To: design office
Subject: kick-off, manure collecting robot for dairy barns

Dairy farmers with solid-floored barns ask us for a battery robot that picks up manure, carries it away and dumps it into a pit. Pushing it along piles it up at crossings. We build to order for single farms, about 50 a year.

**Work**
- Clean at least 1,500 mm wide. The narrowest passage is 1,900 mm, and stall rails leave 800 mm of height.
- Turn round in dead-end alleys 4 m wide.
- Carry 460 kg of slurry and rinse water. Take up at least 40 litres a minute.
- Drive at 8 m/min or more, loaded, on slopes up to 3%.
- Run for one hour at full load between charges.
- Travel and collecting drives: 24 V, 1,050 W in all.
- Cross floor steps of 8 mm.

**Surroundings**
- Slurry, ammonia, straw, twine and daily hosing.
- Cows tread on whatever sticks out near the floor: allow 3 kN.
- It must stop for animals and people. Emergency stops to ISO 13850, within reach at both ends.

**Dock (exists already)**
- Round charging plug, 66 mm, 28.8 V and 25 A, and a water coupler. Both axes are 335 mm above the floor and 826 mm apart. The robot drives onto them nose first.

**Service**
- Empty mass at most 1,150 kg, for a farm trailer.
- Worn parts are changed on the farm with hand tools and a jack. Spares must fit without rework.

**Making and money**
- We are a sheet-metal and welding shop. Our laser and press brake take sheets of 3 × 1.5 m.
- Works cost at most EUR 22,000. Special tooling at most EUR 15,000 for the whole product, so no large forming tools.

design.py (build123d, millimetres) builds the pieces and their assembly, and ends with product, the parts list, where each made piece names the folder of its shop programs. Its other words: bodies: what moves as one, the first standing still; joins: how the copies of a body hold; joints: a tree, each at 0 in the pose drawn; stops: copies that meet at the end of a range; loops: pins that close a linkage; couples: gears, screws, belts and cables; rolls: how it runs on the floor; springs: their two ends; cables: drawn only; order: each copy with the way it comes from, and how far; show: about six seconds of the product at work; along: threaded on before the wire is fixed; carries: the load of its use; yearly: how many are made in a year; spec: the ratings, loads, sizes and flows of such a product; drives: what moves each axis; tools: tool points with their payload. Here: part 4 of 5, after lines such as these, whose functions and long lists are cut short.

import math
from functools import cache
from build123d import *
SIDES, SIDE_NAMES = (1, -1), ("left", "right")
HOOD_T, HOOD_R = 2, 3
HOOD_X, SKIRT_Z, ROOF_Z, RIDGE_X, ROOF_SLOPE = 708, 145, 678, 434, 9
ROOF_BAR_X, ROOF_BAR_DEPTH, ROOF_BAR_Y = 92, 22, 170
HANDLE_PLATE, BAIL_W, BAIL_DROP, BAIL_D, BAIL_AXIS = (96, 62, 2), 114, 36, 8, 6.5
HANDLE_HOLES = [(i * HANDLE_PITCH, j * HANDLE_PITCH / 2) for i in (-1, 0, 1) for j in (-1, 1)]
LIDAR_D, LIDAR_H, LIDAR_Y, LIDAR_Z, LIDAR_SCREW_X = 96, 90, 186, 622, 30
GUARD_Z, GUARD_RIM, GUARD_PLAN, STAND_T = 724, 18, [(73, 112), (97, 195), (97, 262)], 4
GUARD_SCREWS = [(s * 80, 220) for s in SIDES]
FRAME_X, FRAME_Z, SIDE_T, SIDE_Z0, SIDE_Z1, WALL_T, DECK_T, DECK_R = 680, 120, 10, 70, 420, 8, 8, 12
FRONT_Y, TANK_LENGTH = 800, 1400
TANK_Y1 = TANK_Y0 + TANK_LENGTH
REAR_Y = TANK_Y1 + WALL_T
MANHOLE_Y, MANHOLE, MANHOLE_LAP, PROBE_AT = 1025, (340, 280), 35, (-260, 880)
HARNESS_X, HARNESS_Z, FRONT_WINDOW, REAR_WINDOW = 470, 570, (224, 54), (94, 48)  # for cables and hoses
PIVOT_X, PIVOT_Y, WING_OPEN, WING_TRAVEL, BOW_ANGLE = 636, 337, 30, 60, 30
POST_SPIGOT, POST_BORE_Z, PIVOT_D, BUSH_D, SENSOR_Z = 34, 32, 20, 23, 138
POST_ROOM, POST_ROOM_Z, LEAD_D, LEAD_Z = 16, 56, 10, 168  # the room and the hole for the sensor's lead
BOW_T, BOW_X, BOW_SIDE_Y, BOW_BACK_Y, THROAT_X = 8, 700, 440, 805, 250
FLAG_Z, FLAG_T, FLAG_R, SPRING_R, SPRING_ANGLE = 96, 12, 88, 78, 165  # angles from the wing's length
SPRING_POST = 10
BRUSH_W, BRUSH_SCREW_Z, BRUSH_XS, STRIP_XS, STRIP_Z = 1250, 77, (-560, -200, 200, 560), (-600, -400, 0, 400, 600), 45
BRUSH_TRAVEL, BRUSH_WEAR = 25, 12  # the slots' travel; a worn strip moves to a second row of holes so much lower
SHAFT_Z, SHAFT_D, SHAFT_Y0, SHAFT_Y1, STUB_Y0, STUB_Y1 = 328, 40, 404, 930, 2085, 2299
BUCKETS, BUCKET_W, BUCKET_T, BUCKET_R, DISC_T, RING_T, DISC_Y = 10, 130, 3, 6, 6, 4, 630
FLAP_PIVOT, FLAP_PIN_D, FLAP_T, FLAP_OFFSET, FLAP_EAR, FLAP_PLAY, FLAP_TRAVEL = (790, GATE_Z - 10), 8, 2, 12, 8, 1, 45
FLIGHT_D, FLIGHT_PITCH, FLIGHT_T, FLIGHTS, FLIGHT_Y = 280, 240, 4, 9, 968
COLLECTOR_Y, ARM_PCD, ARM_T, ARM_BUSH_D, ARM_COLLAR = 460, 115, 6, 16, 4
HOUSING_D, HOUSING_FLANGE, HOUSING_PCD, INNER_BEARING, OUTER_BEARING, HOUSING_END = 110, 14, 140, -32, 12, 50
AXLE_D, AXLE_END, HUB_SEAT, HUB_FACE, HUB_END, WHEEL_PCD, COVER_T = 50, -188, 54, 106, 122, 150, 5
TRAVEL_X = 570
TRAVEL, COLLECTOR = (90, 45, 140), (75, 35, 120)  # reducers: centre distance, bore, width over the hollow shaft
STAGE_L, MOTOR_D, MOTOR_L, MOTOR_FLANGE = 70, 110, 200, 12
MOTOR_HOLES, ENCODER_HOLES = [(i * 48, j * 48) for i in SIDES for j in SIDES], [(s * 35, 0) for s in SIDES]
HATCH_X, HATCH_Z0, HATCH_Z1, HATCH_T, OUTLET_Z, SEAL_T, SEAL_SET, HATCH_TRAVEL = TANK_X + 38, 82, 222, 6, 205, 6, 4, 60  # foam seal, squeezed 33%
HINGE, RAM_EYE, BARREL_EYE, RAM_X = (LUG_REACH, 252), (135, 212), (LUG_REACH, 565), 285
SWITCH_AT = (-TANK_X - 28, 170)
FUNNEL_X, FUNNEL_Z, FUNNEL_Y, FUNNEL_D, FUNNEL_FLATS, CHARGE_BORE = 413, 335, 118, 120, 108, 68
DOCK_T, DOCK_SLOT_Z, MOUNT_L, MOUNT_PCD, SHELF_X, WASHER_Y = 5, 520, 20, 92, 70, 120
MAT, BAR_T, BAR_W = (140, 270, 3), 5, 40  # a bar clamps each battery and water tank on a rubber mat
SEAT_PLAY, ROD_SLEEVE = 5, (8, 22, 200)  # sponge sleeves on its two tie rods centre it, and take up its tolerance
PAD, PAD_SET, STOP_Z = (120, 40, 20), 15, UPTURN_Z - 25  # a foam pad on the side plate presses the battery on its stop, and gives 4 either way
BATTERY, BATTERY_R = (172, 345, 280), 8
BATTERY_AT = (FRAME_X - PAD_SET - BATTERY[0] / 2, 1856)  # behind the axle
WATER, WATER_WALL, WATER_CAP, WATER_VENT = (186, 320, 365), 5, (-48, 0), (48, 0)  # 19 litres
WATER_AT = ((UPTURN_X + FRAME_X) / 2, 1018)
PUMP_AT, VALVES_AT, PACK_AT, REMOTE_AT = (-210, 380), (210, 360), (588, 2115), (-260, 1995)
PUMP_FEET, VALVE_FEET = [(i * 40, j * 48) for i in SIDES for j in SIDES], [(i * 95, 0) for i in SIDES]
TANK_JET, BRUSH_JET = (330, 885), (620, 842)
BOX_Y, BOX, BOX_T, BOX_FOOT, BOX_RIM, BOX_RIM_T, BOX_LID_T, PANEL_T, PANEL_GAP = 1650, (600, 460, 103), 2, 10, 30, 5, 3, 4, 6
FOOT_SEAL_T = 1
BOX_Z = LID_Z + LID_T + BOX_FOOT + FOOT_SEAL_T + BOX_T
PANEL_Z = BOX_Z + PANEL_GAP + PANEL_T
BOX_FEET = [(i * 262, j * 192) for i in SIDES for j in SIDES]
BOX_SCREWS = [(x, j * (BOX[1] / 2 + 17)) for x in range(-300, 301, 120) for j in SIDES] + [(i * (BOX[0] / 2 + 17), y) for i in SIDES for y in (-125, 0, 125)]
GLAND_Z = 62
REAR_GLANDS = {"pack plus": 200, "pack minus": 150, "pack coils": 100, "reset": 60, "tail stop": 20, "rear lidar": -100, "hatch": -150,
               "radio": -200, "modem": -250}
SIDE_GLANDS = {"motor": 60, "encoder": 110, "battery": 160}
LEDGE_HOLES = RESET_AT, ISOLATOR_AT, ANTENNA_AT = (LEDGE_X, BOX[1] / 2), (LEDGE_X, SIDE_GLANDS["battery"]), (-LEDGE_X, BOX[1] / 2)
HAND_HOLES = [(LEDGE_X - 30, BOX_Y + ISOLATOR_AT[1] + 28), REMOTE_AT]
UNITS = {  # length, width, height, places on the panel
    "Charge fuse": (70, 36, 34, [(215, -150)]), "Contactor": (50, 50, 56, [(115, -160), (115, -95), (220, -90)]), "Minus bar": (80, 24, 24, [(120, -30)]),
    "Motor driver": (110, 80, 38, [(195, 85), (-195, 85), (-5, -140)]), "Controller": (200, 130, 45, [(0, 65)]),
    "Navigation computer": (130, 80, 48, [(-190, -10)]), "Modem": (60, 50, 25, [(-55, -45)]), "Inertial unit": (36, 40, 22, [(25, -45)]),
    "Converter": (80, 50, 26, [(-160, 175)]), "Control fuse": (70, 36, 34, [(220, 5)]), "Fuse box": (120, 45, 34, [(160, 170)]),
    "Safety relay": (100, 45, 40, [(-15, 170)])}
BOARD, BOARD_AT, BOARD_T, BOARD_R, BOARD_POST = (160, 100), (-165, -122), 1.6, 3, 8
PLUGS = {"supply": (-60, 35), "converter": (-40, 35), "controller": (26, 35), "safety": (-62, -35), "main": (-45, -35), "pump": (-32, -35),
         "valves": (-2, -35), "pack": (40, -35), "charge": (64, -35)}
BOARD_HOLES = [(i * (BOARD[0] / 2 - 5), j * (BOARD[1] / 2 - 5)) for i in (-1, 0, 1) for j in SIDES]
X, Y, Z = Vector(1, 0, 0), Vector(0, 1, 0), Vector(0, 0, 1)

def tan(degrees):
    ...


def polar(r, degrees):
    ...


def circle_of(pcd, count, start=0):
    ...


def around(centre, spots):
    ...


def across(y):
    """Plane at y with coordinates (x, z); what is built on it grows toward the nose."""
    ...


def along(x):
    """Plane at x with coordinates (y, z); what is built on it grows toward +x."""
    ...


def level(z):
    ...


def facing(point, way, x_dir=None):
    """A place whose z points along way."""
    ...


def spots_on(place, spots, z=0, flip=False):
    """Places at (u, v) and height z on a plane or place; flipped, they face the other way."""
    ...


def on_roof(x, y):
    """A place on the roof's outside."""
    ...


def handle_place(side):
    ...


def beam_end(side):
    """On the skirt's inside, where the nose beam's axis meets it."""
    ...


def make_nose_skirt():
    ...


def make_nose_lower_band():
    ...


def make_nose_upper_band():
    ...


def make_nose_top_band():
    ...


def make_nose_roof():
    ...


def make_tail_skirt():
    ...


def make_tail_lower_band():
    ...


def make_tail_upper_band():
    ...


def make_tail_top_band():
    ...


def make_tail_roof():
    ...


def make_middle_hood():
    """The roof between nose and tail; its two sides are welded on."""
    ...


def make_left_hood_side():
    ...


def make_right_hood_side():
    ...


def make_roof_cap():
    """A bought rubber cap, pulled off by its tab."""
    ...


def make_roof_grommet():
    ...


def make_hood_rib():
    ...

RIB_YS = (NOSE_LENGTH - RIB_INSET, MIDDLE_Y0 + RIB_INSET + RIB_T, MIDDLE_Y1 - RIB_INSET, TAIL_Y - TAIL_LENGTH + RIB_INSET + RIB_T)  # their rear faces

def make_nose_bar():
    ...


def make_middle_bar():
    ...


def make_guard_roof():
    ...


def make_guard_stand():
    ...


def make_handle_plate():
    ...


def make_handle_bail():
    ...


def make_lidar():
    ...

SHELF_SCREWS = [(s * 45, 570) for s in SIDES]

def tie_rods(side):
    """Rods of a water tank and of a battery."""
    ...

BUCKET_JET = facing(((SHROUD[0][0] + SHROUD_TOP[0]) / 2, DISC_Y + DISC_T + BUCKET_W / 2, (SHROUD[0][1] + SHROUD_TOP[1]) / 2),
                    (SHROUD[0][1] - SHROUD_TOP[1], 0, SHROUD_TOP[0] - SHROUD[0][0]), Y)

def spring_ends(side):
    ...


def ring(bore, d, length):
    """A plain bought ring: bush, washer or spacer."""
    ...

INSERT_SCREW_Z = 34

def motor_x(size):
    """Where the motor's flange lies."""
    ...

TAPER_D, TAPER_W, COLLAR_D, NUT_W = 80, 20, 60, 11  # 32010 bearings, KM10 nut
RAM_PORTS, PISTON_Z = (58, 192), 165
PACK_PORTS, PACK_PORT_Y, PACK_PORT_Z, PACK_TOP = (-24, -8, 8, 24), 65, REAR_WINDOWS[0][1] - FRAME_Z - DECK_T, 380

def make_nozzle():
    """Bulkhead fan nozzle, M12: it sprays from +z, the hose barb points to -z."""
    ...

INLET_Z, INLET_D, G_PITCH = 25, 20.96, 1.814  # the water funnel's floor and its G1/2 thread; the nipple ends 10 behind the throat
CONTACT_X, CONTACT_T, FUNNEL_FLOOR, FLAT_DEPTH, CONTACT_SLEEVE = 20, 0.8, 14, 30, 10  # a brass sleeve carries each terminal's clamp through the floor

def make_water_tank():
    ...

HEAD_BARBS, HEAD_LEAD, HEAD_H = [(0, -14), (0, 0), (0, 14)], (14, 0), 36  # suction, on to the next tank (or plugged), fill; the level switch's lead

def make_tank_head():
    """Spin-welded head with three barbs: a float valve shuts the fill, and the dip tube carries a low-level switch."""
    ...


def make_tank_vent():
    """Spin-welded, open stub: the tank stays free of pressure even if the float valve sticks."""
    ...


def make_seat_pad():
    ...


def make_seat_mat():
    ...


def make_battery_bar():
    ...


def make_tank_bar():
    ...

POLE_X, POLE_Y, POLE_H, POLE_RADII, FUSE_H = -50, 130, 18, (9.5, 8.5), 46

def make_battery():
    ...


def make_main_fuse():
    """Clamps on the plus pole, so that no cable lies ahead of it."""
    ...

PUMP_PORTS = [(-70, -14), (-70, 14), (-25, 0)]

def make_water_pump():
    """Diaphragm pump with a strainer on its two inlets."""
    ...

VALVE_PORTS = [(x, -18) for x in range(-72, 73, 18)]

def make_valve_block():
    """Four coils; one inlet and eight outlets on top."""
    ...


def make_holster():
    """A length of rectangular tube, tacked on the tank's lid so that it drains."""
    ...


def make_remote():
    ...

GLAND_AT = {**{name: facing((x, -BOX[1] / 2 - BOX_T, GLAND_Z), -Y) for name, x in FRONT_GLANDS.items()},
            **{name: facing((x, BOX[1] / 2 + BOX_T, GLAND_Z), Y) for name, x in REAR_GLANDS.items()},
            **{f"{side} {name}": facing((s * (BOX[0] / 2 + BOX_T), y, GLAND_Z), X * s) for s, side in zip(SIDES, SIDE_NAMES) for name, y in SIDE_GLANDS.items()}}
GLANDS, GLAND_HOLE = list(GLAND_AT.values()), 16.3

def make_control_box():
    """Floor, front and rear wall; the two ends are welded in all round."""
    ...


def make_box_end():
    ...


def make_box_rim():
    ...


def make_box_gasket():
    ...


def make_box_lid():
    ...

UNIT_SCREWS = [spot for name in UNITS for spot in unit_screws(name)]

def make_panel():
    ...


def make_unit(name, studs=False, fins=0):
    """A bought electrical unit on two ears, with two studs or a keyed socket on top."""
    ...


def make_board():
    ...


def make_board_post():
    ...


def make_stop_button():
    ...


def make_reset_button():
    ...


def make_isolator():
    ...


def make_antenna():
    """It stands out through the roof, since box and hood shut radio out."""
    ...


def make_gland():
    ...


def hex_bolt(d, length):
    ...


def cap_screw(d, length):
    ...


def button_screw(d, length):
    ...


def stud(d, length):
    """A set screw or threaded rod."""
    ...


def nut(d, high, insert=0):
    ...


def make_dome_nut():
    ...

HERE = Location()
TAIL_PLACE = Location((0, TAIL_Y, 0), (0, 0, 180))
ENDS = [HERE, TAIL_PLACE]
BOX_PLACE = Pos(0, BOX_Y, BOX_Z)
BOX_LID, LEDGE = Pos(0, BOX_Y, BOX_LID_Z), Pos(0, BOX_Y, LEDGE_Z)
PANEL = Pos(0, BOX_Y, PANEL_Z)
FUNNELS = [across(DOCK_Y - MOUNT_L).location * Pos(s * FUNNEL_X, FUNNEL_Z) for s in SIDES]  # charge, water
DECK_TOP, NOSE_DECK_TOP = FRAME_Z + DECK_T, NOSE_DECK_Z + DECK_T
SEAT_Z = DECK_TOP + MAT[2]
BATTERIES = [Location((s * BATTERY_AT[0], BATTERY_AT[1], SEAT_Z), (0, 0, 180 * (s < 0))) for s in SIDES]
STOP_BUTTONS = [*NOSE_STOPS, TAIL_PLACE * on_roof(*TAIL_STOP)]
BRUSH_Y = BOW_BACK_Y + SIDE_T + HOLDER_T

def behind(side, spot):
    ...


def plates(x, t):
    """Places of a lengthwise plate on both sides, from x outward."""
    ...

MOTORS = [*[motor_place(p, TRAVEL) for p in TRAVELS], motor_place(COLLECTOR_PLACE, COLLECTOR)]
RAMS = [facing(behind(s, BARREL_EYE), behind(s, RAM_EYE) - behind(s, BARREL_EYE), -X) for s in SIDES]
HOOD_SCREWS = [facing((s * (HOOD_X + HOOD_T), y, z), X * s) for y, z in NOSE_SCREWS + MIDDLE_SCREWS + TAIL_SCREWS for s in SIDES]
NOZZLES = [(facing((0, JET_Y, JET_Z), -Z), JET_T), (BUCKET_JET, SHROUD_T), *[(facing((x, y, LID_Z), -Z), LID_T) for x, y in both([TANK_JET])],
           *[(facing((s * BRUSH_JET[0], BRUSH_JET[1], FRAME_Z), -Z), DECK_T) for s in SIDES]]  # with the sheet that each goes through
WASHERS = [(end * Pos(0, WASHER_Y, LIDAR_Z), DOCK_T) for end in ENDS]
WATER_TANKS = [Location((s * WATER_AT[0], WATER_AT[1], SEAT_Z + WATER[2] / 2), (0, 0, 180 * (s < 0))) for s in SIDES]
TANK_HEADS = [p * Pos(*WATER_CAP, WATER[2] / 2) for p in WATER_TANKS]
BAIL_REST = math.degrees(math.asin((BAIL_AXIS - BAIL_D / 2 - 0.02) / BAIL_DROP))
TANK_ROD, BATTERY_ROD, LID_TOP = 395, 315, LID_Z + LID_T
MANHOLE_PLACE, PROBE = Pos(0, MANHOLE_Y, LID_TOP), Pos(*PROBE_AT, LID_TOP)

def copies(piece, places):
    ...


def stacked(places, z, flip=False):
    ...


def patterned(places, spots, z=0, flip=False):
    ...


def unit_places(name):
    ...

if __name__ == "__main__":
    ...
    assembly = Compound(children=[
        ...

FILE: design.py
        *copies(hex_bolt(8, 16), spots_on(across(REAR_Y + DOCK_T), SHELF_SCREWS, flip=True)),  # Shelf bolt
        *copies(make_lidar(), [end * Pos(0, LIDAR_Y, LIDAR_Z) for end in ENDS]),  # Lidar
        *copies(cap_screw(6, 16), patterned(ENDS, [(s * LIDAR_SCREW_X, LIDAR_Y) for s in SIDES], LIDAR_Z - DOCK_T, flip=True)),  # Lidar screw
        *copies(make_nozzle(), [p for p, t in NOZZLES]),  # Nozzle
        *copies(make_nozzle(), [p for p, t in WASHERS]),  # Lidar washer
        *copies(nut(12, 6), [p * Location((0, 0, -t), (180, 0, 0)) for p, t in NOZZLES + WASHERS]),  # Nozzle nut
        *copies(make_seat_mat(), [Pos(s * x, y, DECK_TOP) for x, y in (WATER_AT, BATTERY_AT) for s in SIDES]),  # Seat mat
        *copies(make_seat_pad(), [facing((s * FRAME_X, BATTERY_AT[1], STOP_Z), X * -s) for s in SIDES]),  # Seat pad
        *copies(ring(*ROD_SLEEVE), [Pos(*p, DECK_TOP) for k in (0, 1) for s in SIDES for p in tie_rods(s)[k]]),  # Rod sleeve
        *copies(make_water_tank(), WATER_TANKS),  # Water tank
        *copies(make_tank_head(), TANK_HEADS),  # Tank head
        *copies(make_tank_vent(), patterned(WATER_TANKS, [WATER_VENT], WATER[2] / 2)),  # Tank vent
        *copies(make_tank_bar(), [p * Location((0, 0, WATER[2] / 2 - BAR_T), (0, 0, 90)) for p in WATER_TANKS]),  # Tank bar
        *copies(stud(8, TANK_ROD), [Pos(*p, FRAME_Z + TANK_ROD) for s in SIDES for p in tie_rods(s)[0]]),  # Tank rod
        *copies(nut(8, 6.8, 2.4), [Pos(*p, SEAT_Z + WATER[2]) for s in SIDES for p in tie_rods(s)[0]]),  # Tank nut
        Pos(*PUMP_AT, NOSE_DECK_TOP) * make_water_pump(),  # Water pump-1
        Pos(*VALVES_AT, NOSE_DECK_TOP) * make_valve_block(),  # Valve block-1
        *copies(cap_screw(6, 12), spots_on(level(NOSE_DECK_TOP + 4), around(PUMP_AT, PUMP_FEET) + around(VALVES_AT, VALVE_FEET))),  # Pump screw
        # batteries and control
        *copies(make_battery(), BATTERIES),  # Battery
        *copies(make_battery_bar(), [p * Location((0, 0, BATTERY[2]), (0, 0, 90)) for p in BATTERIES]),  # Battery bar
        *copies(stud(8, BATTERY_ROD), [Pos(*p, FRAME_Z + BATTERY_ROD) for s in SIDES for p in tie_rods(s)[1]]),  # Battery rod
        *copies(nut(8, 6.8, 2.4), [Pos(*p, SEAT_Z + BATTERY[2] + BAR_T) for s in SIDES for p in tie_rods(s)[1]]),  # Battery nut
        BATTERIES[0] * Pos(POLE_X, -POLE_Y, BATTERY[2]) * make_main_fuse(),  # Main fuse-1
        Pos(*REMOTE_AT, LID_TOP) * make_holster(),  # Holster-1
        Pos(*REMOTE_AT, LID_TOP) * make_remote(),  # Remote control-1
        BOX_PLACE * make_control_box(),  # Control box-1
        *copies(make_box_end(), [BOX_PLACE * p for p in plates(BOX[0] / 2, BOX_T)]),  # Box end
        *copies(ring(8.7, 14, FOOT_SEAL_T), spots_on(BOX_PLACE, BOX_FEET, -BOX_T - FOOT_SEAL_T)),  # Foot seal
        BOX_PLACE * Pos(0, 0, BOX[2]) * make_box_rim(),  # Box rim-1
        BOX_PLACE * Pos(0, 0, BOX[2] + BOX_RIM_T) * make_box_gasket(),  # Box gasket-1
        BOX_LID * make_box_lid(),  # Box lid-1
        *copies(button_screw(5, 12), spots_on(BOX_LID, BOX_SCREWS, BOX_LID_T)),  # Box lid screw
        *copies(make_gland(), [BOX_PLACE * p for p in GLANDS]),  # Gland
        *copies(nut(16, 8), stacked([BOX_PLACE * p for p in GLANDS], -BOX_T, flip=True)),  # Gland nut
        *copies(ring(8.4, 20, PANEL_GAP), spots_on(BOX_PLACE, BOX_FEET)),  # Panel spacer
        PANEL * Pos(0, 0, -PANEL_T) * make_panel(),  # Panel-1
        *copies(cap_screw(8, 20), spots_on(PANEL, BOX_FEET)),  # Panel screw
        *copies(make_unit("Charge fuse", studs=True), unit_places("Charge fuse")),  # Charge fuse
        *copies(make_unit("Contactor", studs=True), unit_places("Contactor")),  # Contactor
        *copies(make_unit("Minus bar", studs=True), unit_places("Minus bar")),  # Minus bar
        *copies(make_unit("Motor driver", fins=4), unit_places("Motor driver")),  # Motor driver
        *copies(make_unit("Controller"), unit_places("Controller")),  # Controller
        *copies(make_unit("Navigation computer", fins=4), unit_places("Navigation computer")),  # Navigation computer
        *copies(make_unit("Modem"), unit_places("Modem")),  # Modem
        *copies(make_unit("Inertial unit"), unit_places("Inertial unit")),  # Inertial unit
        *copies(make_unit("Converter", fins=2), unit_places("Converter")),  # Converter
        *copies(make_unit("Control fuse", studs=True), unit_places("Control fuse")),  # Control fuse
        *copies(make_unit("Fuse box"), unit_places("Fuse box")),  # Fuse box
        *copies(make_unit("Safety relay"), unit_places("Safety relay")),  # Safety relay
        *copies(cap_screw(4, 8), spots_on(PANEL, UNIT_SCREWS, 3)),  # Unit screw
        *copies(make_board_post(), spots_on(PANEL, around(BOARD_AT, BOARD_HOLES))),  # Board post
        PANEL * Pos(*BOARD_AT, BOARD_POST) * make_board(),  # Interface board-1
        *copies(cap_screw(3, 6), spots_on(PANEL, around(BOARD_AT, BOARD_HOLES), BOARD_POST + BOARD_T)),  # Board screw
        LEDGE * Pos(*RESET_AT) * make_reset_button(),  # Reset button-1
        LEDGE * Pos(*ISOLATOR_AT) * make_isolator(),  # Isolator-1
        LEDGE * Pos(*ANTENNA_AT) * make_antenna(),  # Antenna-1
        *copies(nut(22, 5), spots_on(LEDGE, LEDGE_HOLES, -BOX_RIM_T, flip=True)),  # Switch ring
        # hood
        HERE * make_nose_skirt(),  # Nose skirt-1
        HERE * make_nose_lower_band(),  # Nose lower band-1
        HERE * make_nose_upper_band(),  # Nose upper band-1
        HERE * make_nose_top_band(),  # Nose top band-1
        HERE * make_nose_roof(),  # Nose roof-1
        HERE * make_middle_hood(),  # Middle hood-1
        HERE * make_left_hood_side(),  # Left hood side-1
        HERE * make_right_hood_side(),  # Right hood side-1
        TAIL_PLACE * make_tail_skirt(),  # Tail skirt-1
        TAIL_PLACE * make_tail_lower_band(),  # Tail lower band-1
        TAIL_PLACE * make_tail_upper_band(),  # Tail upper band-1
        TAIL_PLACE * make_tail_top_band(),  # Tail top band-1
        TAIL_PLACE * make_tail_roof(),  # Tail roof-1
        *copies(make_hood_rib(), [across(y).location for y in RIB_YS]),  # Hood rib
        *copies(make_nose_bar(), [along(s * ROOF_BAR_X).location * Pos(0, ROOF_Z) for s in SIDES]),  # Nose bar
        *copies(make_middle_bar(), [along(s * ROOF_BAR_X).location * Pos(0, ROOF_Z) for s in SIDES]),  # Middle bar
        *copies(make_stop_button(), STOP_BUTTONS),  # Stop button
        *copies(nut(22, 5), stacked(STOP_BUTTONS, -HOOD_T, flip=True)),  # Stop ring
        *copies(make_roof_cap(), [on_roof(x, y) for x, y in HAND_HOLES]),  # Roof cap
        on_roof(ANTENNA_AT[0], BOX_Y + ANTENNA_AT[1]) * make_roof_grommet(),  # Roof grommet-1
        *copies(button_screw(8, 16), HOOD_SCREWS + stacked([beam_end(s) for s in SIDES], HOOD_T)),  # Hood screw
        *copies(make_guard_stand(), ENDS),  # Guard stand
        *copies(make_guard_roof(), ENDS),  # Guard roof
        *copies(button_screw(6, 12), patterned(ENDS, GUARD_SCREWS, ROOF_Z, flip=True)),  # Guard screw
        *copies(make_dome_nut(), patterned(ENDS, GUARD_SCREWS, ROOF_Z + HOOD_T + STAND_T)),  # Guard nut
        *copies(make_handle_plate(), map(handle_place, SIDES)),  # Handle plate
        *copies(make_handle_bail(), [handle_place(s) * Location((0, 0, BAIL_AXIS), (BAIL_REST, 0, 0)) for s in SIDES]),  # Handle bail
        *copies(button_screw(5, 12), patterned(map(handle_place, SIDES), HANDLE_HOLES, HANDLE_PLATE[2])),  # Handle screw
        *copies(nut(5, 4.7, 1.5), patterned(map(handle_place, SIDES), HANDLE_HOLES, -HOOD_T, flip=True)),  # Handle nut
    ])


# ---------------------------------------------------------------- cables and hoses
# Rails
#   24 V battery: two 12 V 135 Ah gel blocks in series, 25 mm2, through the 80 A fuse on the plus pole and the isolator. The frame carries no current.
#   24 V drives, 55 A, 110 A peak: behind two main contactors in series and the fuse box; three motor drivers (30 A fuse, 10 mm2 each) and the
#     power pack (40 A fuse, 10 mm2). The drivers charge their capacitors from the control rail before the contactors close.
#   24 V control, 9 A: from the isolator through its own 10 A fuse, 2.5 mm2, to the interface board, where four fuses of 3 and 5 A part it into
#     pump and valves; converter; controller, sensors and safety relay; contactor and pack coils.
#   12 V, 6 A: from the converter; navigation computer, modem, and both lidars by their leads.
#   Charge, 28.8 V 25 A: funnel contacts, 6 mm2, through the charge contactor, which stays open until the robot has docked, and the 30 A fuse
#     to the isolator's switched side.
# Loads and inputs
#   Left, right and collector motor (18 A, 36 A peak): a driver each, 2 x 4 mm2. Both encoders: their drivers' encoder inputs.
#   No brakes: the worms and the shoes' drag hold the robot.
#   Power pack's starter and valve coils, water pump, four water valves, charge contactor: the interface board's outputs, set by the controller.
#   Wing sensors, hatch switch, the slurry's level probe and the water's low-level switch: controller inputs.
#   Lidars and modem: the computer, by Ethernet. Drivers, inertial unit, computer: CAN.
#   Antenna: a coaxial lead each to the modem and to the controller's receiver.
#   Three stop buttons, in series on two channels, and the reset button: the safety relay. Its force-guided contacts feed both main contactors'
#     coils, the pack's coils and the drivers' enable inputs, and it resets only if both contactors' mirror contacts have closed. The coils
#     return through an output of the board, so the controller too can drop the drives, as it does when a lidar sees an animal in the way.
# Water: the dock feeds the float valve of each tank. The four valves feed the floor nozzle, both lidar washers, the bucket nozzle and both
#   tank nozzles, and both brush nozzles.
# Pole covers, ties, hose clamps and the field-wired M12 plugs at which the leads of bow and hood part from the frame are not drawn
PLUS, MINUS, POWER, SIGNAL, HOSE, OIL = "red rubber", "black rubber", "orange rubber", "grey rubber", "blue rubber", "black rubber"


def lead(d, finish, *corners, ends_on="frame"):
    """A cable through these corners, each rounded."""
    points = [Vector(p) for p in corners]
    ways = [(b - a).normalized() for a, b in zip(points, points[1:])]
    through = [["frame", points[0], ways[0]]]
    for corner, before, after in zip(points[1:], ways, ways[1:]):
        back = 3.3 * d * tan(before.get_angle(after) / 2)
        through += [["frame", corner - before * back, before], ["frame", corner + after * back, after]]
    return {"d": d, "finish": finish, "through": [*through, [ends_on, points[-1], ways[-1]]]}


def in_box(x, y, z):
    """A point in the control box, z above the panel."""
    return Vector(x, BOX_Y + y, PANEL_Z + z)


def terminal(name, k=0, off=0):
    x, y = UNITS[name][3][k]
    return in_box(x + off, y, UNITS[name][2])


def on_board(plug, off=0):
    x, y = PLUGS[plug]
    return in_box(BOARD_AT[0] + x + off, BOARD_AT[1] + y, BOARD_POST + BOARD_T)


def over(point, z):
    return Vector(point.X, point.Y, z)


def link(d, finish, start, end, high=84):
    """A wire that arches from one terminal to another."""
    return lead(d, finish, start, over(start, PANEL_Z + high), over(end, PANEL_Z + high), end)


def through_gland(name, end, high=None):
    """From outside a gland to a terminal: straight in and down, or first up to that height."""
    wall = Plane(BOX_PLACE * GLAND_AT[name])
    outer, inner = wall.origin + wall.z_dir * 55, wall.origin - wall.z_dir * 24
    if high is None:
        return [outer, inner, over(end, inner.Z), end]
    return [outer, inner, over(inner - wall.z_dir * 34, PANEL_Z + high), over(end, PANEL_Z + high), end]


def onto(name, end, d):
    """From outside a gland to a lug that lies on a terminal."""
    return [*through_gland(name, end)[:2], end + Z * (d / 2)]


def window(x, z=HARNESS_Z):
    """Rearward through the front bulkhead."""
    return [Vector(x, FRONT_Y - 50, z), Vector(x, FRONT_Y + 80, z)]


def aft(x):
    """From behind the front bulkhead, and round the manhole."""
    return [window(x)[1], Vector(0.85 * x, MANHOLE_Y + 215, HARNESS_Z + 20)]


def pole(side, end):
    return Vector(side * (BATTERY_AT[0] + POLE_X), BATTERY_AT[1] + end * POLE_Y, SEAT_Z + BATTERY[2] + POLE_H)


def point(place, *local):
    return (place * Pos(*local)).position


def rising(start, z):
    return [start, over(start, z)]


def valve(k, z):
    return rising(point(Pos(*VALVES_AT, NOSE_DECK_TOP), *VALVE_PORTS[k], 62), z)


def pump(k, z):
    return rising(point(Pos(*PUMP_AT, NOSE_DECK_TOP), *PUMP_PORTS[k], 103), z)


def head(side, k, z):
    return rising(point(TANK_HEADS[side < 0], *HEAD_BARBS[k], HEAD_H), z)[::-1]


def barb(place, run=45):
    return [point(place, 0, 0, -32 - run), point(place, 0, 0, -32)]


def wing_lead(side):
    x = side * PIVOT_X
    return [*rising(Vector(x, PIVOT_Y, FRAME_Z + POST_BORE_Z), LEAD_Z), (x, PIVOT_Y + 45, LEAD_Z), (x, PIVOT_Y + 80, SENSOR_Z - 3), (x, 620, SENSOR_Z - 3),
            (side * 620, 660, HARNESS_Z), *window(side * 562), (side * 500, 930, 615), (side * 300, 1250, 615)]


def stop_lead(k):
    return [point(STOP_BUTTONS[k], 0, 0, -34), point(STOP_BUTTONS[k], 0, 0, -75)]


def charge_lead(side):
    tip = point(FUNNELS[0], side * CONTACT_X, 0, FUNNEL_FLOOR - 24.2)
    return [tip, tip + Y * 100, over(tip + Y * 100, HARNESS_Z), window(436 + side * 8)[0], *aft(436 + side * 8)]


def oil_hose(k, side, port):
    start = point(Pos(*PACK_AT, DECK_TOP), PACK_PORTS[k], PACK_PORT_Y, PACK_PORT_Z)
    return lead(10, OIL, start, (start.X, REAR_Y + 90, start.Z), *([(380, 2440, 510 - 90 * port)] * (side < 0)),
                point(RAMS[side < 0], 0, 120, RAM_PORTS[port]), point(RAMS[side < 0], 0, 36, RAM_PORTS[port]), ends_on=f"{SIDE_NAMES[side < 0]} barrel")


MOTOR_PLUGS = [point(p, 0, MOTOR_D / 2 + 36, 135) for p in MOTORS]
ENCODER_PLUGS = [point(p, 0, 45, MOTOR_L + 18) for p in MOTORS[:2]]
PACK, GLAND_LEVEL = Pos(*PACK_AT, DECK_TOP), BOX_Z + GLAND_Z
ISOLATOR, RESET, ANTENNA = over(point(LEDGE, *ISOLATOR_AT), GLAND_LEVEL), point(LEDGE, *RESET_AT, -26), point(LEDGE, *ANTENNA_AT, -12)
FUSED, ISOLATED, GROUND = terminal("Charge fuse", 0, 17.5), terminal("Contactor", 2, 12.5), terminal("Minus bar", 0, 20)
BATTERY_GLAND_Y = BOX_Y + SIDE_GLANDS["battery"]
CABLES = [
    # batteries, charge and the drive rail
    lead(9, PLUS, *rising(pole(1, -1) + Z * (FUSE_H - POLE_H), 500), (520, BATTERY_GLAND_Y, GLAND_LEVEL), ISOLATOR + X * 10),
    lead(9, PLUS, ISOLATOR - X * 10, (ISOLATED.X, BATTERY_GLAND_Y, GLAND_LEVEL), in_box(ISOLATED.X, 70, 76), in_box(ISOLATED.X, -30, 76), ISOLATED + Z * 4.5),
    lead(9, MINUS, *rising(pole(-1, -1), 500), (-520, BATTERY_GLAND_Y, GLAND_LEVEL), (-250, BATTERY_GLAND_Y, GLAND_LEVEL), in_box(30, -20, 58),
         terminal("Minus bar", 0, -20) + Z * 4.5),
    lead(9, MINUS, *rising(pole(1, 1), 575), (400, 2050, 575), (-400, 2050, 575), *rising(pole(-1, 1), 575)[::-1]),
    lead(6, PLUS, *charge_lead(1), *through_gland("charge plus", terminal("Contactor", 1, 12.5), 80)),
    lead(6, MINUS, *charge_lead(-1), *through_gland("charge minus", GROUND)),
    link(6, PLUS, terminal("Contactor", 1, -12.5), terminal("Charge fuse", 0, -17.5)),
    link(6, PLUS, FUSED, ISOLATED),
    link(9, PLUS, terminal("Contactor", 2, -12.5), terminal("Contactor", 0, 12.5), 88),
    link(9, PLUS, terminal("Contactor", 0, -12.5), terminal("Fuse box", 0, -48), 88),
    *[link(7, PLUS, terminal("Fuse box", 0, 10 - 18 * k), terminal("Motor driver", k, -40), 88) for k in range(3)],
    *[link(7, MINUS, GROUND, terminal("Motor driver", k, -28), 76) for k in range(3)],
    lead(7, PLUS, *rising(point(PACK, -72, 0, PACK_TOP - 15), GLAND_LEVEL), (REAR_GLANDS["pack plus"], 2000, GLAND_LEVEL),
         *onto("pack plus", terminal("Fuse box", 0, 35), 7)),
    lead(7, MINUS, *rising(point(PACK, 0, 0, PACK_TOP), GLAND_LEVEL), (300, 2110, GLAND_LEVEL), *through_gland("pack minus", GROUND)),

    # motors and encoders
    *[lead(10, POWER, MOTOR_PLUGS[k], (s * TRAVEL_X, BOX_Y + SIDE_GLANDS["motor"], MOTOR_PLUGS[k].Z), (s * 470, BOX_Y + SIDE_GLANDS["motor"], GLAND_LEVEL),
           *onto(f"{SIDE_NAMES[k]} motor", terminal("Motor driver", k, 10 * s), 10)) for k, s in enumerate(SIDES)],
    *[lead(6, SIGNAL, ENCODER_PLUGS[k], (s * TRAVEL_X, BOX_Y + SIDE_GLANDS["encoder"], ENCODER_PLUGS[k].Z), (s * 470, BOX_Y + SIDE_GLANDS["encoder"], GLAND_LEVEL),
           *onto(f"{SIDE_NAMES[k]} encoder", terminal("Motor driver", k, 22 * s), 6)) for k, s in enumerate(SIDES)],
    lead(10, POWER, *rising(MOTOR_PLUGS[2], HARNESS_Z), (382, 590, HARNESS_Z), *aft(382), *onto("collector", terminal("Motor driver", 2, -10), 10)),
    # sensors
    lead(4.5, SIGNAL, *wing_lead(1), *through_gland("left wing", terminal("Controller", 0, 60), 70)),
    lead(4.5, SIGNAL, *wing_lead(-1), *through_gland("right wing", terminal("Controller", 0, -80), 70)),
    lead(4.5, SIGNAL, (SWITCH_AT[0], TANK_Y1 - 50, SWITCH_AT[1]), (SWITCH_AT[0], TANK_Y1 - 100, SWITCH_AT[1]), (SWITCH_AT[0], 2080, 300),
         (SWITCH_AT[0], 2080, GLAND_LEVEL), (REAR_GLANDS["hatch"], 2080, GLAND_LEVEL), *through_gland("hatch", terminal("Controller", 0, 45), 70)),
    lead(4.5, SIGNAL, *rising(point(PROBE, 0, 0, 22), GLAND_LEVEL), (PROBE_AT[0], MANHOLE_Y + 215, GLAND_LEVEL),
         *through_gland("slurry level", terminal("Controller", 0, -40), 70)),
    lead(4.5, SIGNAL, *rising(point(TANK_HEADS[0], *HEAD_LEAD, HEAD_H), 570), (400, 1260, GLAND_LEVEL), *through_gland("water level", terminal("Controller", 0, 70), 70)),
    lead(7, SIGNAL, *rising(Vector(0, LIDAR_Y, LIDAR_Z - 16), DOCK_SLOT_Z), (0, 330, DOCK_SLOT_Z), (-405, 580, HARNESS_Z), *aft(-405),
         *through_gland("front lidar", terminal("Navigation computer", 0, 45), 76)),
    lead(7, SIGNAL, *rising(point(TAIL_PLACE, 0, LIDAR_Y, LIDAR_Z - 16), 565), (-130, 2290, 565), (-130, 2150, 565),
         *through_gland("rear lidar", terminal("Navigation computer", 0, 30), 76)),
    # coils and pump
    lead(7, SIGNAL, point(Pos(*VALVES_AT, NOSE_DECK_TOP), 0, 42, 24), (VALVES_AT[0], 575, NOSE_DECK_TOP + 24), (VALVES_AT[0], 575, HARNESS_Z),
         (402, 575, HARNESS_Z + 14), *aft(402),
         *through_gland("valves", on_board("valves"))[:2], in_box(-20, -180, 66), over(on_board("valves"), PANEL_Z + 66), on_board("valves")),
    lead(6, POWER, *rising(point(Pos(*PUMP_AT, NOSE_DECK_TOP), 80, 0, 90), 550), (-385, 580, HARNESS_Z), *aft(-385), *through_gland("pump", on_board("pump"))),
    lead(6, SIGNAL, *rising(point(PACK, 72, 0, PACK_PORT_Z + 20), 560), (300, 2140, GLAND_LEVEL), *through_gland("pack coils", on_board("pack"), 68)),
    # stop circuit
    *[lead(5, SIGNAL, *stop_lead(k), (0.97 * x, 330, 615), (x, 680, 615), window(x)[0] + Y * 25, *aft(x), *through_gland(f"{SIDE_NAMES[k]} stop", terminal("Safety relay", 0, 30 - 70 * k), 64))
      for k, x in enumerate((515, -520))],
    lead(5, SIGNAL, *stop_lead(2), (105, 2280, 570), (105, 2150, 570), *through_gland("tail stop", terminal("Safety relay", 0, 40), 70)),
    lead(5, SIGNAL, RESET + Y * 10, RESET + Y * 110, (REAR_GLANDS["reset"], RESET.Y + 110, RESET.Z), *through_gland("reset", terminal("Safety relay", 0, 20), 78)),
    link(5, SIGNAL, on_board("safety"), terminal("Safety relay", 0, -28), 74),
    *[link(4, SIGNAL, on_board(plug), terminal("Contactor", k) - Z * 8, 78) for k, plug in enumerate(("main", "charge", "main"))],
    *[link(4, SIGNAL, terminal("Contactor", k) + (0, 16, -8), terminal("Safety relay", 0, 5 * k), 63) for k in (0, 2)],  # mirror contacts
    *[link(4, SIGNAL, terminal("Safety relay", 0, -8 - 5 * k), terminal("Motor driver", k, 33), 60) for k in range(3)],  # enable
    # control wiring
    link(5, PLUS, ISOLATED, terminal("Control fuse", 0, -17.5)),
    link(4, PLUS, terminal("Control fuse", 0, 17.5), on_board("supply", -2.5), 60),
    link(4, MINUS, terminal("Minus bar", 0, -20), on_board("supply", 2.5), 66),
    link(7, SIGNAL, on_board("controller"), terminal("Controller", 0, -50), 72),
    link(5, POWER, on_board("converter"), terminal("Converter", 0, -20), 68),
    link(5, POWER, terminal("Converter", 0, 20), terminal("Navigation computer", 0, -20), 70),
    link(5, SIGNAL, terminal("Navigation computer", 0, 10), terminal("Modem"), 68),
    *[lead(5, MINUS, *rising(ANTENNA + X * off, GLAND_LEVEL), (ANTENNA.X + off, ANTENNA.Y + run, GLAND_LEVEL), (REAR_GLANDS[name], ANTENNA.Y + run, GLAND_LEVEL),
           *through_gland(name, end, 80)[1:])  # coaxial
      for name, off, run, end in (("modem", 4, 55, terminal("Modem", 0, 15)), ("radio", -4, 70, terminal("Controller", 0, -15)))],
    *[link(4, SIGNAL, terminal("Controller", 0, off), end, 64) for off, end in (
        (80, terminal("Motor driver", 0, 42)), (-65, terminal("Motor driver", 1, 42)), (0, terminal("Motor driver", 2, 42)), (20, terminal("Inertial unit")),
        (-30, terminal("Navigation computer", 0, -5)))],
    # water: dock, both tanks, pump, valves, nozzles
    lead(12, HOSE, point(FUNNELS[1], 0, 0, INLET_Z - 62), (-FUNNEL_X, 390, FUNNEL_Z), (-FUNNEL_X, 390, HARNESS_Z), *window(-505), *head(-1, 2, 600)),
    lead(12, HOSE, *head(-1, 1, 620)[::-1], (-400, 1230, 620), (400, 1230, 620), *head(1, 2, 620)),
    lead(10, HOSE, *pump(0, 520), (-410, 600, 555), window(-410, 555)[1], (-410, WATER_AT[1] + 14, 585), *head(-1, 0, 585)),
    lead(10, HOSE, *pump(1, 500), (485, 440, 540), *window(485), *head(1, 0, 590)),
    lead(10, HOSE, *pump(2, 330), *valve(0, 330)[::-1]),
    lead(8, HOSE, *valve(1, DOCK_SLOT_Z), (22, 300, DOCK_SLOT_Z), (22, 160, DOCK_SLOT_Z), *barb(NOZZLES[0][0], 70)),
    lead(8, HOSE, *valve(2, 540), (-22, 330, DOCK_SLOT_Z), (-22, 200, DOCK_SLOT_Z), *barb(WASHERS[0][0], 60)),
    lead(8, HOSE, *valve(3, 630), (330, 560, 630), *barb(BUCKET_JET, 60)),
    lead(8, HOSE, *valve(4, 556), (425, 580, 556), (425, 850, 556), *barb(NOZZLES[2][0], 60)),
    lead(8, HOSE, *valve(8, 490), (-435, 450, 575), (-435, 850, 575), *barb(NOZZLES[3][0], 60)),
    lead(8, HOSE, *valve(5, 585), (540, 580, 585), (540, BRUSH_JET[1], 585), *barb(NOZZLES[4][0], 420)),
    lead(8, HOSE, *valve(6, 470), (-540, 400, 585), (-540, BRUSH_JET[1], 585), *barb(NOZZLES[5][0], 420)),
    lead(8, HOSE, *valve(7, 556), (445, 560, 556), (440, 2000, 556), (130, 2130, 565), (130, 2300, 565), *barb(WASHERS[1][0], 45)),
    # oil
    oil_hose(0, 1, 0), oil_hose(1, 1, 1), oil_hose(2, -1, 0), oil_hose(3, -1, 1),
]


# ---------------------------------------------------------------- the product
STEEL, STAINLESS, RUBBER, ACETAL = "mild steel S235", "stainless steel 304", "rubber NBR", "acetal (POM)"
RED, BLACK, ZINC = "#d0101c paint", "black paint", "zinc steel"
TRAVEL_UNIT = "planetary and worm reducer 450:1, size 90, 400 N m, 800 N m short-time, hollow shaft 45, IP67"
COLLECTOR_UNIT = "planetary and worm reducer 180:1, size 75, 250 N m, hollow shaft 35, IP67"
MOTOR_UNIT = "permanent-magnet DC motor 24 V 350 W, 3000 rpm, IP67"
SHAFT_SEAL_UNIT = "cassette shaft seal 40 x 62 x 12, NBR, grease-filled, with its own hardened stainless sleeve"
AXLE_SEAL_UNIT = "cassette shaft seal 60 x 80 x 16, FKM, grease-filled, with its own hardened stainless sleeve"
CYLINDER_UNIT = "double-acting hydraulic cylinder 32/20 x 100, 160 bar, with clevises, that on the rod adjustable"


def made(material, finish, *names, **more):
    return {name: {"folder": name.lower().replace(" ", "_"), "material": material, "finish": finish, **more} for name in names}


def bought(what, finish, grams=None, **more):
    return {"bought": what, "finish": finish, **({"grams": grams} if grams else {}), **more}


def standard(size, *names):
    """Stainless A2-70 fasteners. Those without a locking nut go in with thread locker, which also seals the chute's bolts."""
    return {name: {"bought": size, "finish": "stainless steel"} for name in names}


def thread(d, pitch, z0, z1, spots=((0, 0),), male=False):
    return [{"male": male, "d": d, "pitch": pitch, "from": [x, y, z0], "to": [x, y, z1]} for x, y in spots]


def motor_threads(size):
    return [{"male": False, "d": 6, "pitch": 1, "from": [motor_x(size), y, z], "to": [motor_x(size) - MOTOR_FLANGE, y, z]}
            for y, z in around((size[0], 0), MOTOR_HOLES)]


def each(name, count, first=1):
    return [f"{name}-{k}" for k in range(first, first + count)]


def of(k, *names):
    return [f"{name}-{k}" for name in names]


def joined(how, firsts, seconds):
    """Every copy of the first list to every copy of the second."""
    return [[a, b, how] for a in firsts for b in seconds]


def paired(how, firsts, seconds):
    return [[a, b, how] for a, b in zip(firsts, seconds)]


def put(names, way=None, travel=60, **more):
    return {"put": names, **({"from": Vector(way), "travel": travel} if way is not None else {}), **more}


def in_line(name, places, travel=60, first=1, way=1):
    """Each copy along its own axis."""
    return [put([f"{name}-{k}"], Plane(p).z_dir * way, travel) for k, p in enumerate(places, first)]


def group(name, *steps):
    return {"group": name, "steps": list(steps)}


def hinge(name, moves, at, axis, on="frame", **more):
    return {"name": name, "type": "hinge", "on": on, "moves": moves, "at": Vector(at), "axis": Vector(axis), **more}


PIECES = {
    **made("steel DC01", RED, "Nose skirt", "Nose lower band", "Nose upper band", "Nose top band", "Nose roof", "Middle hood", "Tail skirt",
           "Tail lower band", "Tail upper band", "Tail top band", "Tail roof", "Guard roof", "Left hood side", "Right hood side"),
    **made(STEEL, RED, "Hood rib", "Nose bar", "Middle bar", "Guard stand"),
    **made(STEEL, ZINC, "Tank trough", "Front bulkhead", "Tank rim", "Bay web", "Side plate", "Hood boss", "Seal boss", "Wall boss", "Rail stay", "Wing post",
           "Cheek", "Bearing plate", "Nose deck", "Nose beam", "Beam cap", "Bow rail", "Hatch plate", "Hatch arm", "Torque arm",
           "Bow back", "Left bow arm", "Right bow arm", "Bow side", "Bow lug", "Left wing beam", "Right wing beam", "Left wing back", "Right wing back",
           "Wing tip", "Pivot tube", "Funnel rest", "Battery bar", "Battery stop", "Tank bar", "Panel", "Axle housing", "Rear shelf",
           "Bearing carrier", "Wheel skid", "Wheel guard"),
    **made("structural steel S460N", ZINC, "Bow foot"),
    **made(STEEL, ZINC, "Hatch lug", "Tow lug", folder="lug"),
    **made(STEEL, ZINC, "Wing flag", threads=thread(SPRING_POST, 1.5, -FLAG_T / 2, FLAG_T / 2, [polar(SPRING_R, SPRING_ANGLE)])),
    **made(STEEL, ZINC, "Bow top", threads=thread(SPRING_POST, 1.5, 0, BOW_T, [tuple(spring_ends(s)[1])[:2] for s in SIDES])),
    **made(STEEL, ZINC, "Rear bulkhead", threads=thread(12, 1, 0, WALL_T, [SWITCH_AT])),
    **made(STEEL, ZINC, "Left deck", threads=thread(8, 1.25, FRAME_Z, DECK_TOP, sum(tie_rods(1), []))),
    **made(STEEL, ZINC, "Right deck", threads=thread(8, 1.25, FRAME_Z, DECK_TOP, sum(tie_rods(-1), []))),
    **made(STEEL, BLACK, "Dock plate", "Jet bracket"),
    **made(STEEL, "light grey paint", "Wheel cover"),
    **made("steel C45", ZINC, "Wheel hub"),
    **made("alloy steel 42CrMo4", ZINC, "Axle"),
    **made("wear steel 450 HB", "dark grey paint", "Wear shoe"),
    **made(STAINLESS, "stainless steel", "Tank lid", "Box foot", "Shroud", "Chute", "Bucket hub", "Bucket disc", "Bucket", "Bucket ring", "Collector shaft",
           "Auger tube", "Auger flight", "Auger stub", "Pin", "Pivot pin", "Blade clamp", "Short clamp", "Brush holder", "Holster", "Control box",
           "Box rim", "Box lid", "Lid rib", "Box end", "Chute flange", "Auger sleeve", "Manhole cover", "Long pin", "Inlet flap", "Flap pin"),
    **made(STAINLESS, "stainless steel", "Wing spring"),
    **made(STAINLESS, "stainless steel", "Manhole boss", folder="box_foot"),
    **made("phosphor bronze", "tin", "Charge contact", flexible=True),
    **made("foam", "black rubber", "Tank gasket", "Hatch seal", "Box gasket", "Chute gasket", "Manhole gasket", "Seat pad"),  # closed-cell nitrile sponge
    **made("rubber", "#d6cc94 rubber", "Left wing blade", "Right wing blade", "Left bow blade", "Right bow blade", "Left side blade", "Right side blade",
           "Throat blade", "Wing toe"),  # polyurethane, 85 Shore A
    **made(ACETAL, "white plastic", "Charge funnel", "Water funnel", "Wall bush"),
    **made(RUBBER, "black rubber", "Seat mat"),
    **made("HDPE", "#e4e6dc plastic", "Water tank"),
    **made("FR4", "green", "Interface board"),
    **{f"{name} reducer": bought(TRAVEL_UNIT, "#2c4f86 paint", 17000, threads=motor_threads(TRAVEL) + thread(
        12, 1.75, s * (TRAVEL_X - FRAME_X), s * (TRAVEL_X - FRAME_X + 22), circle_of(HOUSING_PCD, 6, 30))) for s, name in zip(SIDES, ("Left", "Right"))},
    "Travel worm wheel": bought(TRAVEL_UNIT, "bronze", 5500), "Travel worm": bought(TRAVEL_UNIT, "steel", 900),
    "Collector reducer": bought(COLLECTOR_UNIT, "#2c4f86 paint", 9500, threads=motor_threads(COLLECTOR) + thread(
        8, 1.25, COLLECTOR[2] / 2 - 5, COLLECTOR[2] / 2 - 21, circle_of(ARM_PCD, 4, 45))),
    "Collector worm wheel": bought(COLLECTOR_UNIT, "bronze", 3500), "Collector worm": bought(COLLECTOR_UNIT, "steel", 800),
    "Motor stator": bought(MOTOR_UNIT, BLACK, 4500, threads=thread(4, 0.7, MOTOR_L, MOTOR_L - 10, ENCODER_HOLES)), "Motor rotor": bought(MOTOR_UNIT, "copper", 2200),
    "Encoder": bought("incremental hollow-shaft encoder, 512 lines, IP67", "aluminium", 250),
    "Bearing cup": bought("taper roller bearing 32010 X, 50 x 80 x 20", "steel", 120),
    "Bearing cone": bought("taper roller bearing 32010 X, 50 x 80 x 20", "steel", 250),
    "Flange bearing": bought("piloted flange ball bearing UCFC208, sealed, with set screws", "#2f6b46 paint", 1300),
    "Bearing insert": bought("piloted flange ball bearing UCFC208, sealed, with set screws", "steel", 640,
                             threads=[{"male": False, "d": 8, "pitch": 1.25, "from": [0, 26.5, INSERT_SCREW_Z], "to": [0, SHAFT_D / 2, INSERT_SCREW_Z]}]),
    "Axle seal": bought(AXLE_SEAL_UNIT, "#5a3424 rubber", 60, material="rubber FKM"),
    "Axle seal sleeve": bought(AXLE_SEAL_UNIT, "stainless steel", 50, material="stainless steel 420"),
    "Shaft seal": bought(SHAFT_SEAL_UNIT, "black rubber", 35, material=RUBBER),
    "Shaft seal sleeve": bought(SHAFT_SEAL_UNIT, "stainless steel", 30, material="stainless steel 420"),
    "Lock nut": bought("self-locking bearing nut KM10, M50 x 1.5", "steel", 140, threads=thread(AXLE_D, 1.5, 0, NUT_W)),
    "Reducer key": bought("parallel key DIN 6885 A 14 x 9 x 100", "steel", 96), "Hub key": bought("parallel key DIN 6885 A 14 x 9 x 63", "steel", 59),
    "Collector key": bought("parallel key DIN 6885 A 10 x 8 x 80, stainless", "steel", 49),
    "Bucket key": bought("parallel key DIN 6885 A 12 x 8 x 56, stainless", "steel", 40),
    "Tyre": bought("solid rubber drive wheel 460 x 125 on a steel rim", "#26262a rubber", 16000, material="rubber NR"),
    "Wheel rim": bought("solid rubber drive wheel 460 x 125 on a steel rim", "light grey paint", 8500, material=STEEL),
    "Cylinder barrel": bought(CYLINDER_UNIT, BLACK, 1400), "Cylinder rod": bought(CYLINDER_UNIT, "chrome", 800),
    "Power pack": bought("upright hydraulic power pack 24 V 500 W, 1.2 L/min, with starter, 4/3 valve, 40 bar relief and holding valves", "dark grey paint", 9500),
    "Hatch switch": bought("inductive proximity switch M12 x 1, 24 V, 4 mm range", "brass", 30, threads=thread(12, 1, -10, 38, male=True)),
    "Hatch bush": bought("polymer plain bush 16 x 18 x 10", "#c9b870 plastic", 1, material=ACETAL),
    "Lower bush": bought("polymer flanged bush 20 x 23 x 16.5", "#c9b870 plastic", 3, material=ACETAL),
    "Upper bush": bought("polymer plain bush 20 x 23 x 14", "#c9b870 plastic", 2, material=ACETAL),
    "Thrust washer": bought("polymer thrust washer 20 x 38 x 1.5", "#c9b870 plastic", 2, material=ACETAL),
    "Pivot shim": bought("shim ring DIN 988 20 x 28, stainless, thickness chosen at assembly", "stainless steel", 4),
    "Rod sleeve": bought("EPDM sponge tube 8 x 22, 200 long", "black rubber", 10, material="foam"),
    "Carrier washer": bought("hardened thick washer DIN 6340, 10.5 x 28 x 4, zinc flake", "zinc steel", 16),
    "Wing sensor": bought("potted magnetic angle sensor 24 V, 4 to 20 mA, with an axial lead", "black plastic", 25),
    "Magnet": bought("disc magnet 10 x 3, NdFeB N42, magnetised across its diameter, nickel-plated", "chrome", 1.8),
    "Brush": bought("strip brush 1250 long, polypropylene bristles in an h-profile", "black plastic", 1400, material="PP"),
    "Handle plate": bought("chest handle 96 x 62, painted", RED, 110, material=STEEL), "Handle bail": bought("chest handle 96 x 62, painted", RED, 110, material=STEEL),
    "Lidar": bought("3D lidar 12 V 8 W, Ethernet, IP67", "black plastic", 830, threads=thread(6, 1, 0, 12, [(s * LIDAR_SCREW_X, 0) for s in SIDES])),
    "Nozzle": bought("bulkhead fan nozzle M12 with hose barb, stainless", "stainless steel", 40, threads=thread(12, 1.75, 0, -14, male=True)),
    "Lidar washer": bought("bulkhead fan nozzle M12 with hose barb, acetal", "black plastic", 8, threads=thread(12, 1.75, 0, -14, male=True)),
    "Water inlet": bought("docking nipple with check valve G1/2, stainless", "stainless steel", 120, threads=thread(INLET_D, G_PITCH, 0, -20, male=True)),
    "Rubber mount": bought("rubber bobbin 20 x 20, M6 stud and M6 tapped", "black rubber", 18,
                           threads=thread(6, 1, MOUNT_L, MOUNT_L + 12, male=True) + thread(6, 1, 0, 9)),
    "Tank head": bought("spin-weld tank head with float valve, three hose barbs, dip tube and low-level switch", "#e4e6dc plastic", 110, material="HDPE"),
    "Tank vent": bought("spin-weld vent stub, 21 mm bore", "#e4e6dc plastic", 12, material="HDPE"),
    "Level probe": bought("capacitive level switch 24 V, M22 x 1, IP68", "grey plastic", 90, threads=thread(22, 1, 0, -14, male=True)),
    "Motor cap": bought("shaft end cap for the DC motor", "black plastic", 25),
    "Arm bush": bought("collared rubber bush 16 x 3 on a steel sleeve for M8", "black rubber", 5, material="rubber NR"),
    "Arm washer": bought("washer ISO 7093 for M8, stainless", "stainless steel", 6),
    "Roof cap": bought("rubber cap with pull tab for a 150 mm hole in 2 mm sheet", "black rubber", 95, material="rubber EPDM"),
    "Roof grommet": bought("grommet 24 for a 40 mm hole in 2 mm sheet", "black rubber", 9, material="rubber EPDM"),
    "Foot seal": bought("bonded seal for M8, stainless with a nitrile lip", "stainless steel", 1),
    "Contact sleeve": bought("spacer 6.4 x 10 x 14, brass", "brass", 5),
    "Control fuse": bought("blade fuse 10 A in a holder with two studs", "black plastic", 60),
    "Fuse box": bought("fuse box 150 A with three fuses of 30 A and one of 40 A", "black plastic", 220),
    "Safety relay": bought("two-channel safety relay 24 V with force-guided contacts, monitored reset and feedback loop", "#e8b010 plastic", 210),
    "Reset button": bought("push button M22, one make contact, IP67 front and rear", "blue plastic", 35, threads=thread(22, 1, 0, -14, male=True)),
    "Water pump": bought("diaphragm pump 24 V 60 W, 6 L/min, 4 bar, with strainer", "black plastic", 1900),
    "Valve block": bought("water valve block with four coils 24 V 6 W", "grey plastic", 1100),
    "Battery": bought("lead gel battery 12 V 135 Ah", "#8d9296 plastic", 41000),
    "Remote control": bought("radio remote control, battery powered", "#e8b010 plastic", 420),
    "Main fuse": bought("battery terminal fuse 80 A with pole clamp", "red plastic", 140),
    "Charge fuse": bought("bolt-down fuse 30 A in its holder", "black plastic", 110),
    "Contactor": bought("DC contactor 24 V coil, 150 A, with mirror contact", "black plastic", 350),
    "Minus bar": bought("bus bar 150 A on an insulating base", "black plastic", 130),
    "Motor driver": bought("DC motor driver 24 V, 25 A, 50 A peak, CAN, precharge, enable and encoder inputs", "#30343a paint", 380),
    "Controller": bought("mobile programmable controller 24 V, CAN, with radio receiver", "#e07818 paint", 1200),
    "Navigation computer": bought("fanless computer 12 V 25 W, Ethernet and CAN", "dark grey paint", 700),
    "Modem": bought("4G modem 12 V 4 W", "grey plastic", 130), "Inertial unit": bought("inertial unit 24 V, CAN", "#e07818 paint", 60),
    "Converter": bought("DC/DC converter 24 V to 12 V, 72 W", "aluminium", 190),
    "Stop button": bought("emergency stop button M22, two break contacts, IP67", "red plastic", 60, threads=thread(22, 1, 0, -14, male=True)),
    "Isolator": bought("battery isolator M22, 24 V 150 A, IP67 front and rear, with booted studs", "black plastic", 140, threads=thread(22, 1, 0, -14, male=True)),
    "Antenna": bought("stub antenna for 4G and 868 MHz, M22 stud, IP67", "black plastic", 120, threads=thread(22, 1, 0, -12, male=True)),
    **{name: bought("panel nut M22 x 1", "black plastic", 4, threads=thread(22, 1, 0, 5)) for name in ("Switch ring", "Stop ring", "Probe ring")},
    "Board post": bought("hexagon spacer M3 x 8, male and female", "brass", 2, threads=thread(3, 0.5, 0, -PANEL_T, male=True) + thread(3, 0.5, BOARD_POST, 2)),
    "Panel spacer": bought("spacer 8.4 x 20 x 6, stainless", "stainless steel", 12), "End washer": bought("washer DIN 440 for M12, stainless", "stainless steel", 43),
    "Front grommet": bought("oval grommet for 224 x 54 in 8 mm plate", "black rubber", 35, material="rubber EPDM"),
    "Rear grommet": bought("oval grommet for 94 x 48 in 8 mm plate", "black rubber", 16, material="rubber EPDM"),
    "Contact washer": bought("washer ISO 7093 for M6, brass", "brass", 3),
    "Contact screw": {"bought": "ISO7380 M6x25", "finish": "brass"}, "Contact nut": {"bought": "ISO4032 M6", "finish": "brass"},
    "Gland": {"bought": "GLAND M16", "finish": "black plastic"}, "Pin clip": {"bought": "DIN6799 12", "finish": "stainless steel"},
    **standard("ISO4017 M8x12", "Shroud bolt", "Pack bolt"), **standard("ISO4017 M8x20", "Arm bolt", "Manhole bolt"),
    **standard("ISO4017 M8x16", "Lid bolt", "Brush clamp bolt", "Chute bolt", "Shelf bolt"), **standard("ISO4017 M12x20", "Wheel bolt"),
    **standard("ISO4017 M6x12", "Dock bolt"), **standard("ISO4017 M12x30", "End bolt"),
    **standard("ISO4017 M12x25", "Bearing bolt"), **standard("ISO4017 M12x80", "Cross bolt"), **standard("ISO4017 M6x16", "Horn bolt"),
    **standard("ISO4017 M8x25", "Arm foot bolt"), **standard("ISO4026 M5x10", "Sensor screw"),
    **standard("ISO4017 M16x35", "Centre bolt"), **standard("ISO7089 M16", "Centre washer"), **standard("ISO4762 M12x40", "Housing screw"),
    **standard("ISO4762 M10x45", "Spring screw"), **standard("ISO4762 M10x60", "Anchor screw"),
    **standard("ISO4762 M8x20", "Panel screw"), **standard("ISO4762 M5x10", "Jet bracket screw", "Rest screw"), **standard("ISO4762 M6x12", "Mount screw", "Pump screw"),
    **standard("ISO4762 M6x16", "Lidar screw"), **standard("ISO4762 M4x8", "Unit screw"), **standard("ISO4762 M4x10", "Encoder screw"),
    **standard("ISO4762 M6x25", "Motor screw"), **standard("ISO4026 M8x8", "Bearing set screw"), **standard("ISO4762 M3x6", "Board screw"),
    **standard("ISO7380 M8x30", "Blade screw"), **standard("ISO7380 M8x16", "Hood screw"), **standard("ISO7380 M8x40", "Wing screw"),
    **standard("ISO7380 M6x8", "Brush screw"), **standard("ISO7380 M6x12", "Guard screw", "Toe screw", "Post screw"),
    **standard("ISO7380 M5x12", "Box lid screw", "Handle screw"), **standard("ISO4762 M10x25", "Shoe screw"),
    **standard("ISO4017 M10x25", "Carrier bolt"), **standard("ISO4762 M6x20", "Bush screw"),
    **standard("ISO4026 M10x16", "Hub set screw"), **standard("ISO4026 M8x12", "Pivot set screw"),
    **standard(f"ROD M8x{TANK_ROD}", "Tank rod"), **standard(f"ROD M8x{BATTERY_ROD}", "Battery rod"),
    **standard("ISO7040 M12", "Cross nut"), **standard("ISO7040 M8", "Tank nut", "Battery nut", "Wing screw nut"), **standard("ISO7040 M5", "Handle nut"),
    **standard("ISO4035 M10", "Jam nut"), **standard("ISO7089 M8", "Brush washer"),
    **standard("ISO4035 M12", "Nozzle nut"), **standard("ISO4035 M12x1", "Switch nut"),
    **standard("ISO4035 M16x1.5", "Gland nut"), **standard("DIN1587 M6", "Guard nut"),
}

BODIES = {
    "frame": ["Tank trough-1"],
    "collector": [*of(1, "Bucket hub", "Bucket disc", "Bucket ring", "Hub set screw", "Collector shaft", "Collector key", "Bucket key", "Auger tube", "Auger stub",
                      "Collector worm wheel", "End washer", "End bolt"), *each("Bucket", BUCKETS), *each("Auger flight", FLIGHTS), *each("Cross bolt", 4),
                  *each("Cross nut", 4), *each("Auger sleeve", 2), *each("Bearing insert", 2), *each("Bearing set screw", 2), *each("Shaft seal sleeve", 3)],
    "inlet flap": ["Inlet flap-1"],
    "collector rotor": ["Motor rotor-3", "Collector worm-1"],
    "hatch": ["Hatch plate-1", "Hatch seal-1", *each("Hatch arm", 2), *each("Hatch bush", 4)],
    "brush": ["Brush holder-1", "Brush-1", *each("Brush screw", len(STRIP_XS))],
}
JOINTS = [
    hinge("collector", "collector", (0, FRONT_Y, SHAFT_Z), -Y),
    hinge("collector rotor", "collector rotor", (0, COLLECTOR_Y, SHAFT_Z + COLLECTOR[0]), X),
    hinge("inlet flap", "inlet flap", (0, *FLAP_PIVOT), X, range=[0, FLAP_TRAVEL], holds_by="load"),
    hinge("hatch", "hatch", behind(0, HINGE), X, range=[0, HATCH_TRAVEL]),
    {"name": "brush", "type": "slide", "on": "frame", "moves": "brush", "at": [0, BRUSH_Y, BRUSH_SCREW_Z], "axis": Z, "range": [0, BRUSH_TRAVEL],
     "holds_by": ["Brush washer-1", "Brush holder-1"]},
]
BULKHEADS, DECKS, STAYS = ["Front bulkhead-1", "Rear bulkhead-1"], ["Left deck-1", "Right deck-1"], each("Rail stay", 2)
BANDS = ("skirt", "lower band", "upper band", "top band", "roof")
NOSE_SHEETS, TAIL_SHEETS = ([f"{end} {band}-1" for band in BANDS] for end in ("Nose", "Tail"))
HOOD_SIDES = ["Left hood side-1", "Right hood side-1"]
BOSSES, SEAL_SEATS = each("Hood boss", len(HOOD_SCREWS)), [*each("Seal boss", 2), "Wall boss-1"]
JOINS = [  # MAG welds on the frame, bow and wings; TIG on the hood and on stainless
    *joined("weld", ["Tank trough-1", "Tank rim-1", *DECKS, *each("Side plate", 2)], BULKHEADS),
    *joined("weld", ["Tank rim-1", *DECKS, *each("Bay web", 4)], ["Tank trough-1"]),
    *joined("weld", each("Cheek", 2), ["Front bulkhead-1", "Bearing plate-1", "Nose deck-1", "Nose beam-1"]), *joined("weld", each("Beam cap", 2), ["Nose beam-1"]),
    *paired("weld", STAYS, each("Cheek", 2)), *paired("weld", STAYS, each("Bow rail", 2)), *joined("weld", each("Bow rail", 2), BULKHEADS[:1]),
    *paired("weld", DECKS * 2, each("Side plate", 2) + each("Battery stop", 2)), *paired("weld", BOSSES, each("Side plate", 2) * len(BOSSES)),
    *joined("weld", [*each("Hatch lug", 6), *each("Tow lug", 2)], BULKHEADS[1:]),
    ["Box rim-1", "Control box-1", "weld"], *joined("weld", each("Box end", 2), ["Control box-1", "Box rim-1"]), *joined("weld", ["Chute flange-1", "Flap pin-1"], ["Chute-1"]),
    *joined("weld", ["Wheel skid-1"], ["Nose beam-1", "Nose deck-1", "Bearing plate-1"]),
    *joined("weld", [*each("Box foot", 4), *each("Lid rib", 2), *each("Manhole boss", 4), "Holster-1"], ["Tank lid-1"]),
    *paired("weld", SEAL_SEATS, ["Bearing carrier-1", "Rear bulkhead-1", "Front bulkhead-1"]),
    ["Bucket hub-1", "Bucket disc-1", "weld"], *joined("weld", each("Bucket", BUCKETS), ["Bucket disc-1", "Bucket ring-1"]),
    *joined("weld", each("Auger flight", FLIGHTS) + each("Auger sleeve", 2), ["Auger tube-1"]),
    *paired("weld", each("Auger flight", FLIGHTS), each("Auger flight", FLIGHTS - 1, 2)),
    *joined("weld", each("Hatch arm", 2), ["Hatch plate-1"]), ["Hatch seal-1", "Hatch plate-1", "glue"],
    *paired("press", each("Hatch bush", 4), each("Hatch arm", 2) * 2),
    *joined("weld", ["Bow back-1", "Left bow arm-1", "Right bow arm-1", *each("Bow side", 2), *each("Bow lug", 8), *each("Wing post", 2)], ["Bow top-1"]),
    *joined("weld", ["Left bow arm-1", "Right bow arm-1", *each("Bow side", 2)], ["Bow back-1"]),
    *paired("weld", NOSE_SHEETS, NOSE_SHEETS[1:]), *paired("weld", TAIL_SHEETS, TAIL_SHEETS[1:]),
    *paired("weld", each("Hood rib", 4), ["Nose roof-1", "Middle hood-1", "Middle hood-1", "Tail roof-1"]),
    *joined("weld", each("Nose bar", 2), ["Nose roof-1", "Hood rib-1"]), *joined("weld", each("Middle bar", 2), ["Middle hood-1", *each("Hood rib", 2, 2)]),
    *joined("weld", HOOD_SIDES, ["Middle hood-1", *each("Hood rib", 2, 2)]), *paired("weld", each("Guard roof", 2), each("Guard stand", 2)),
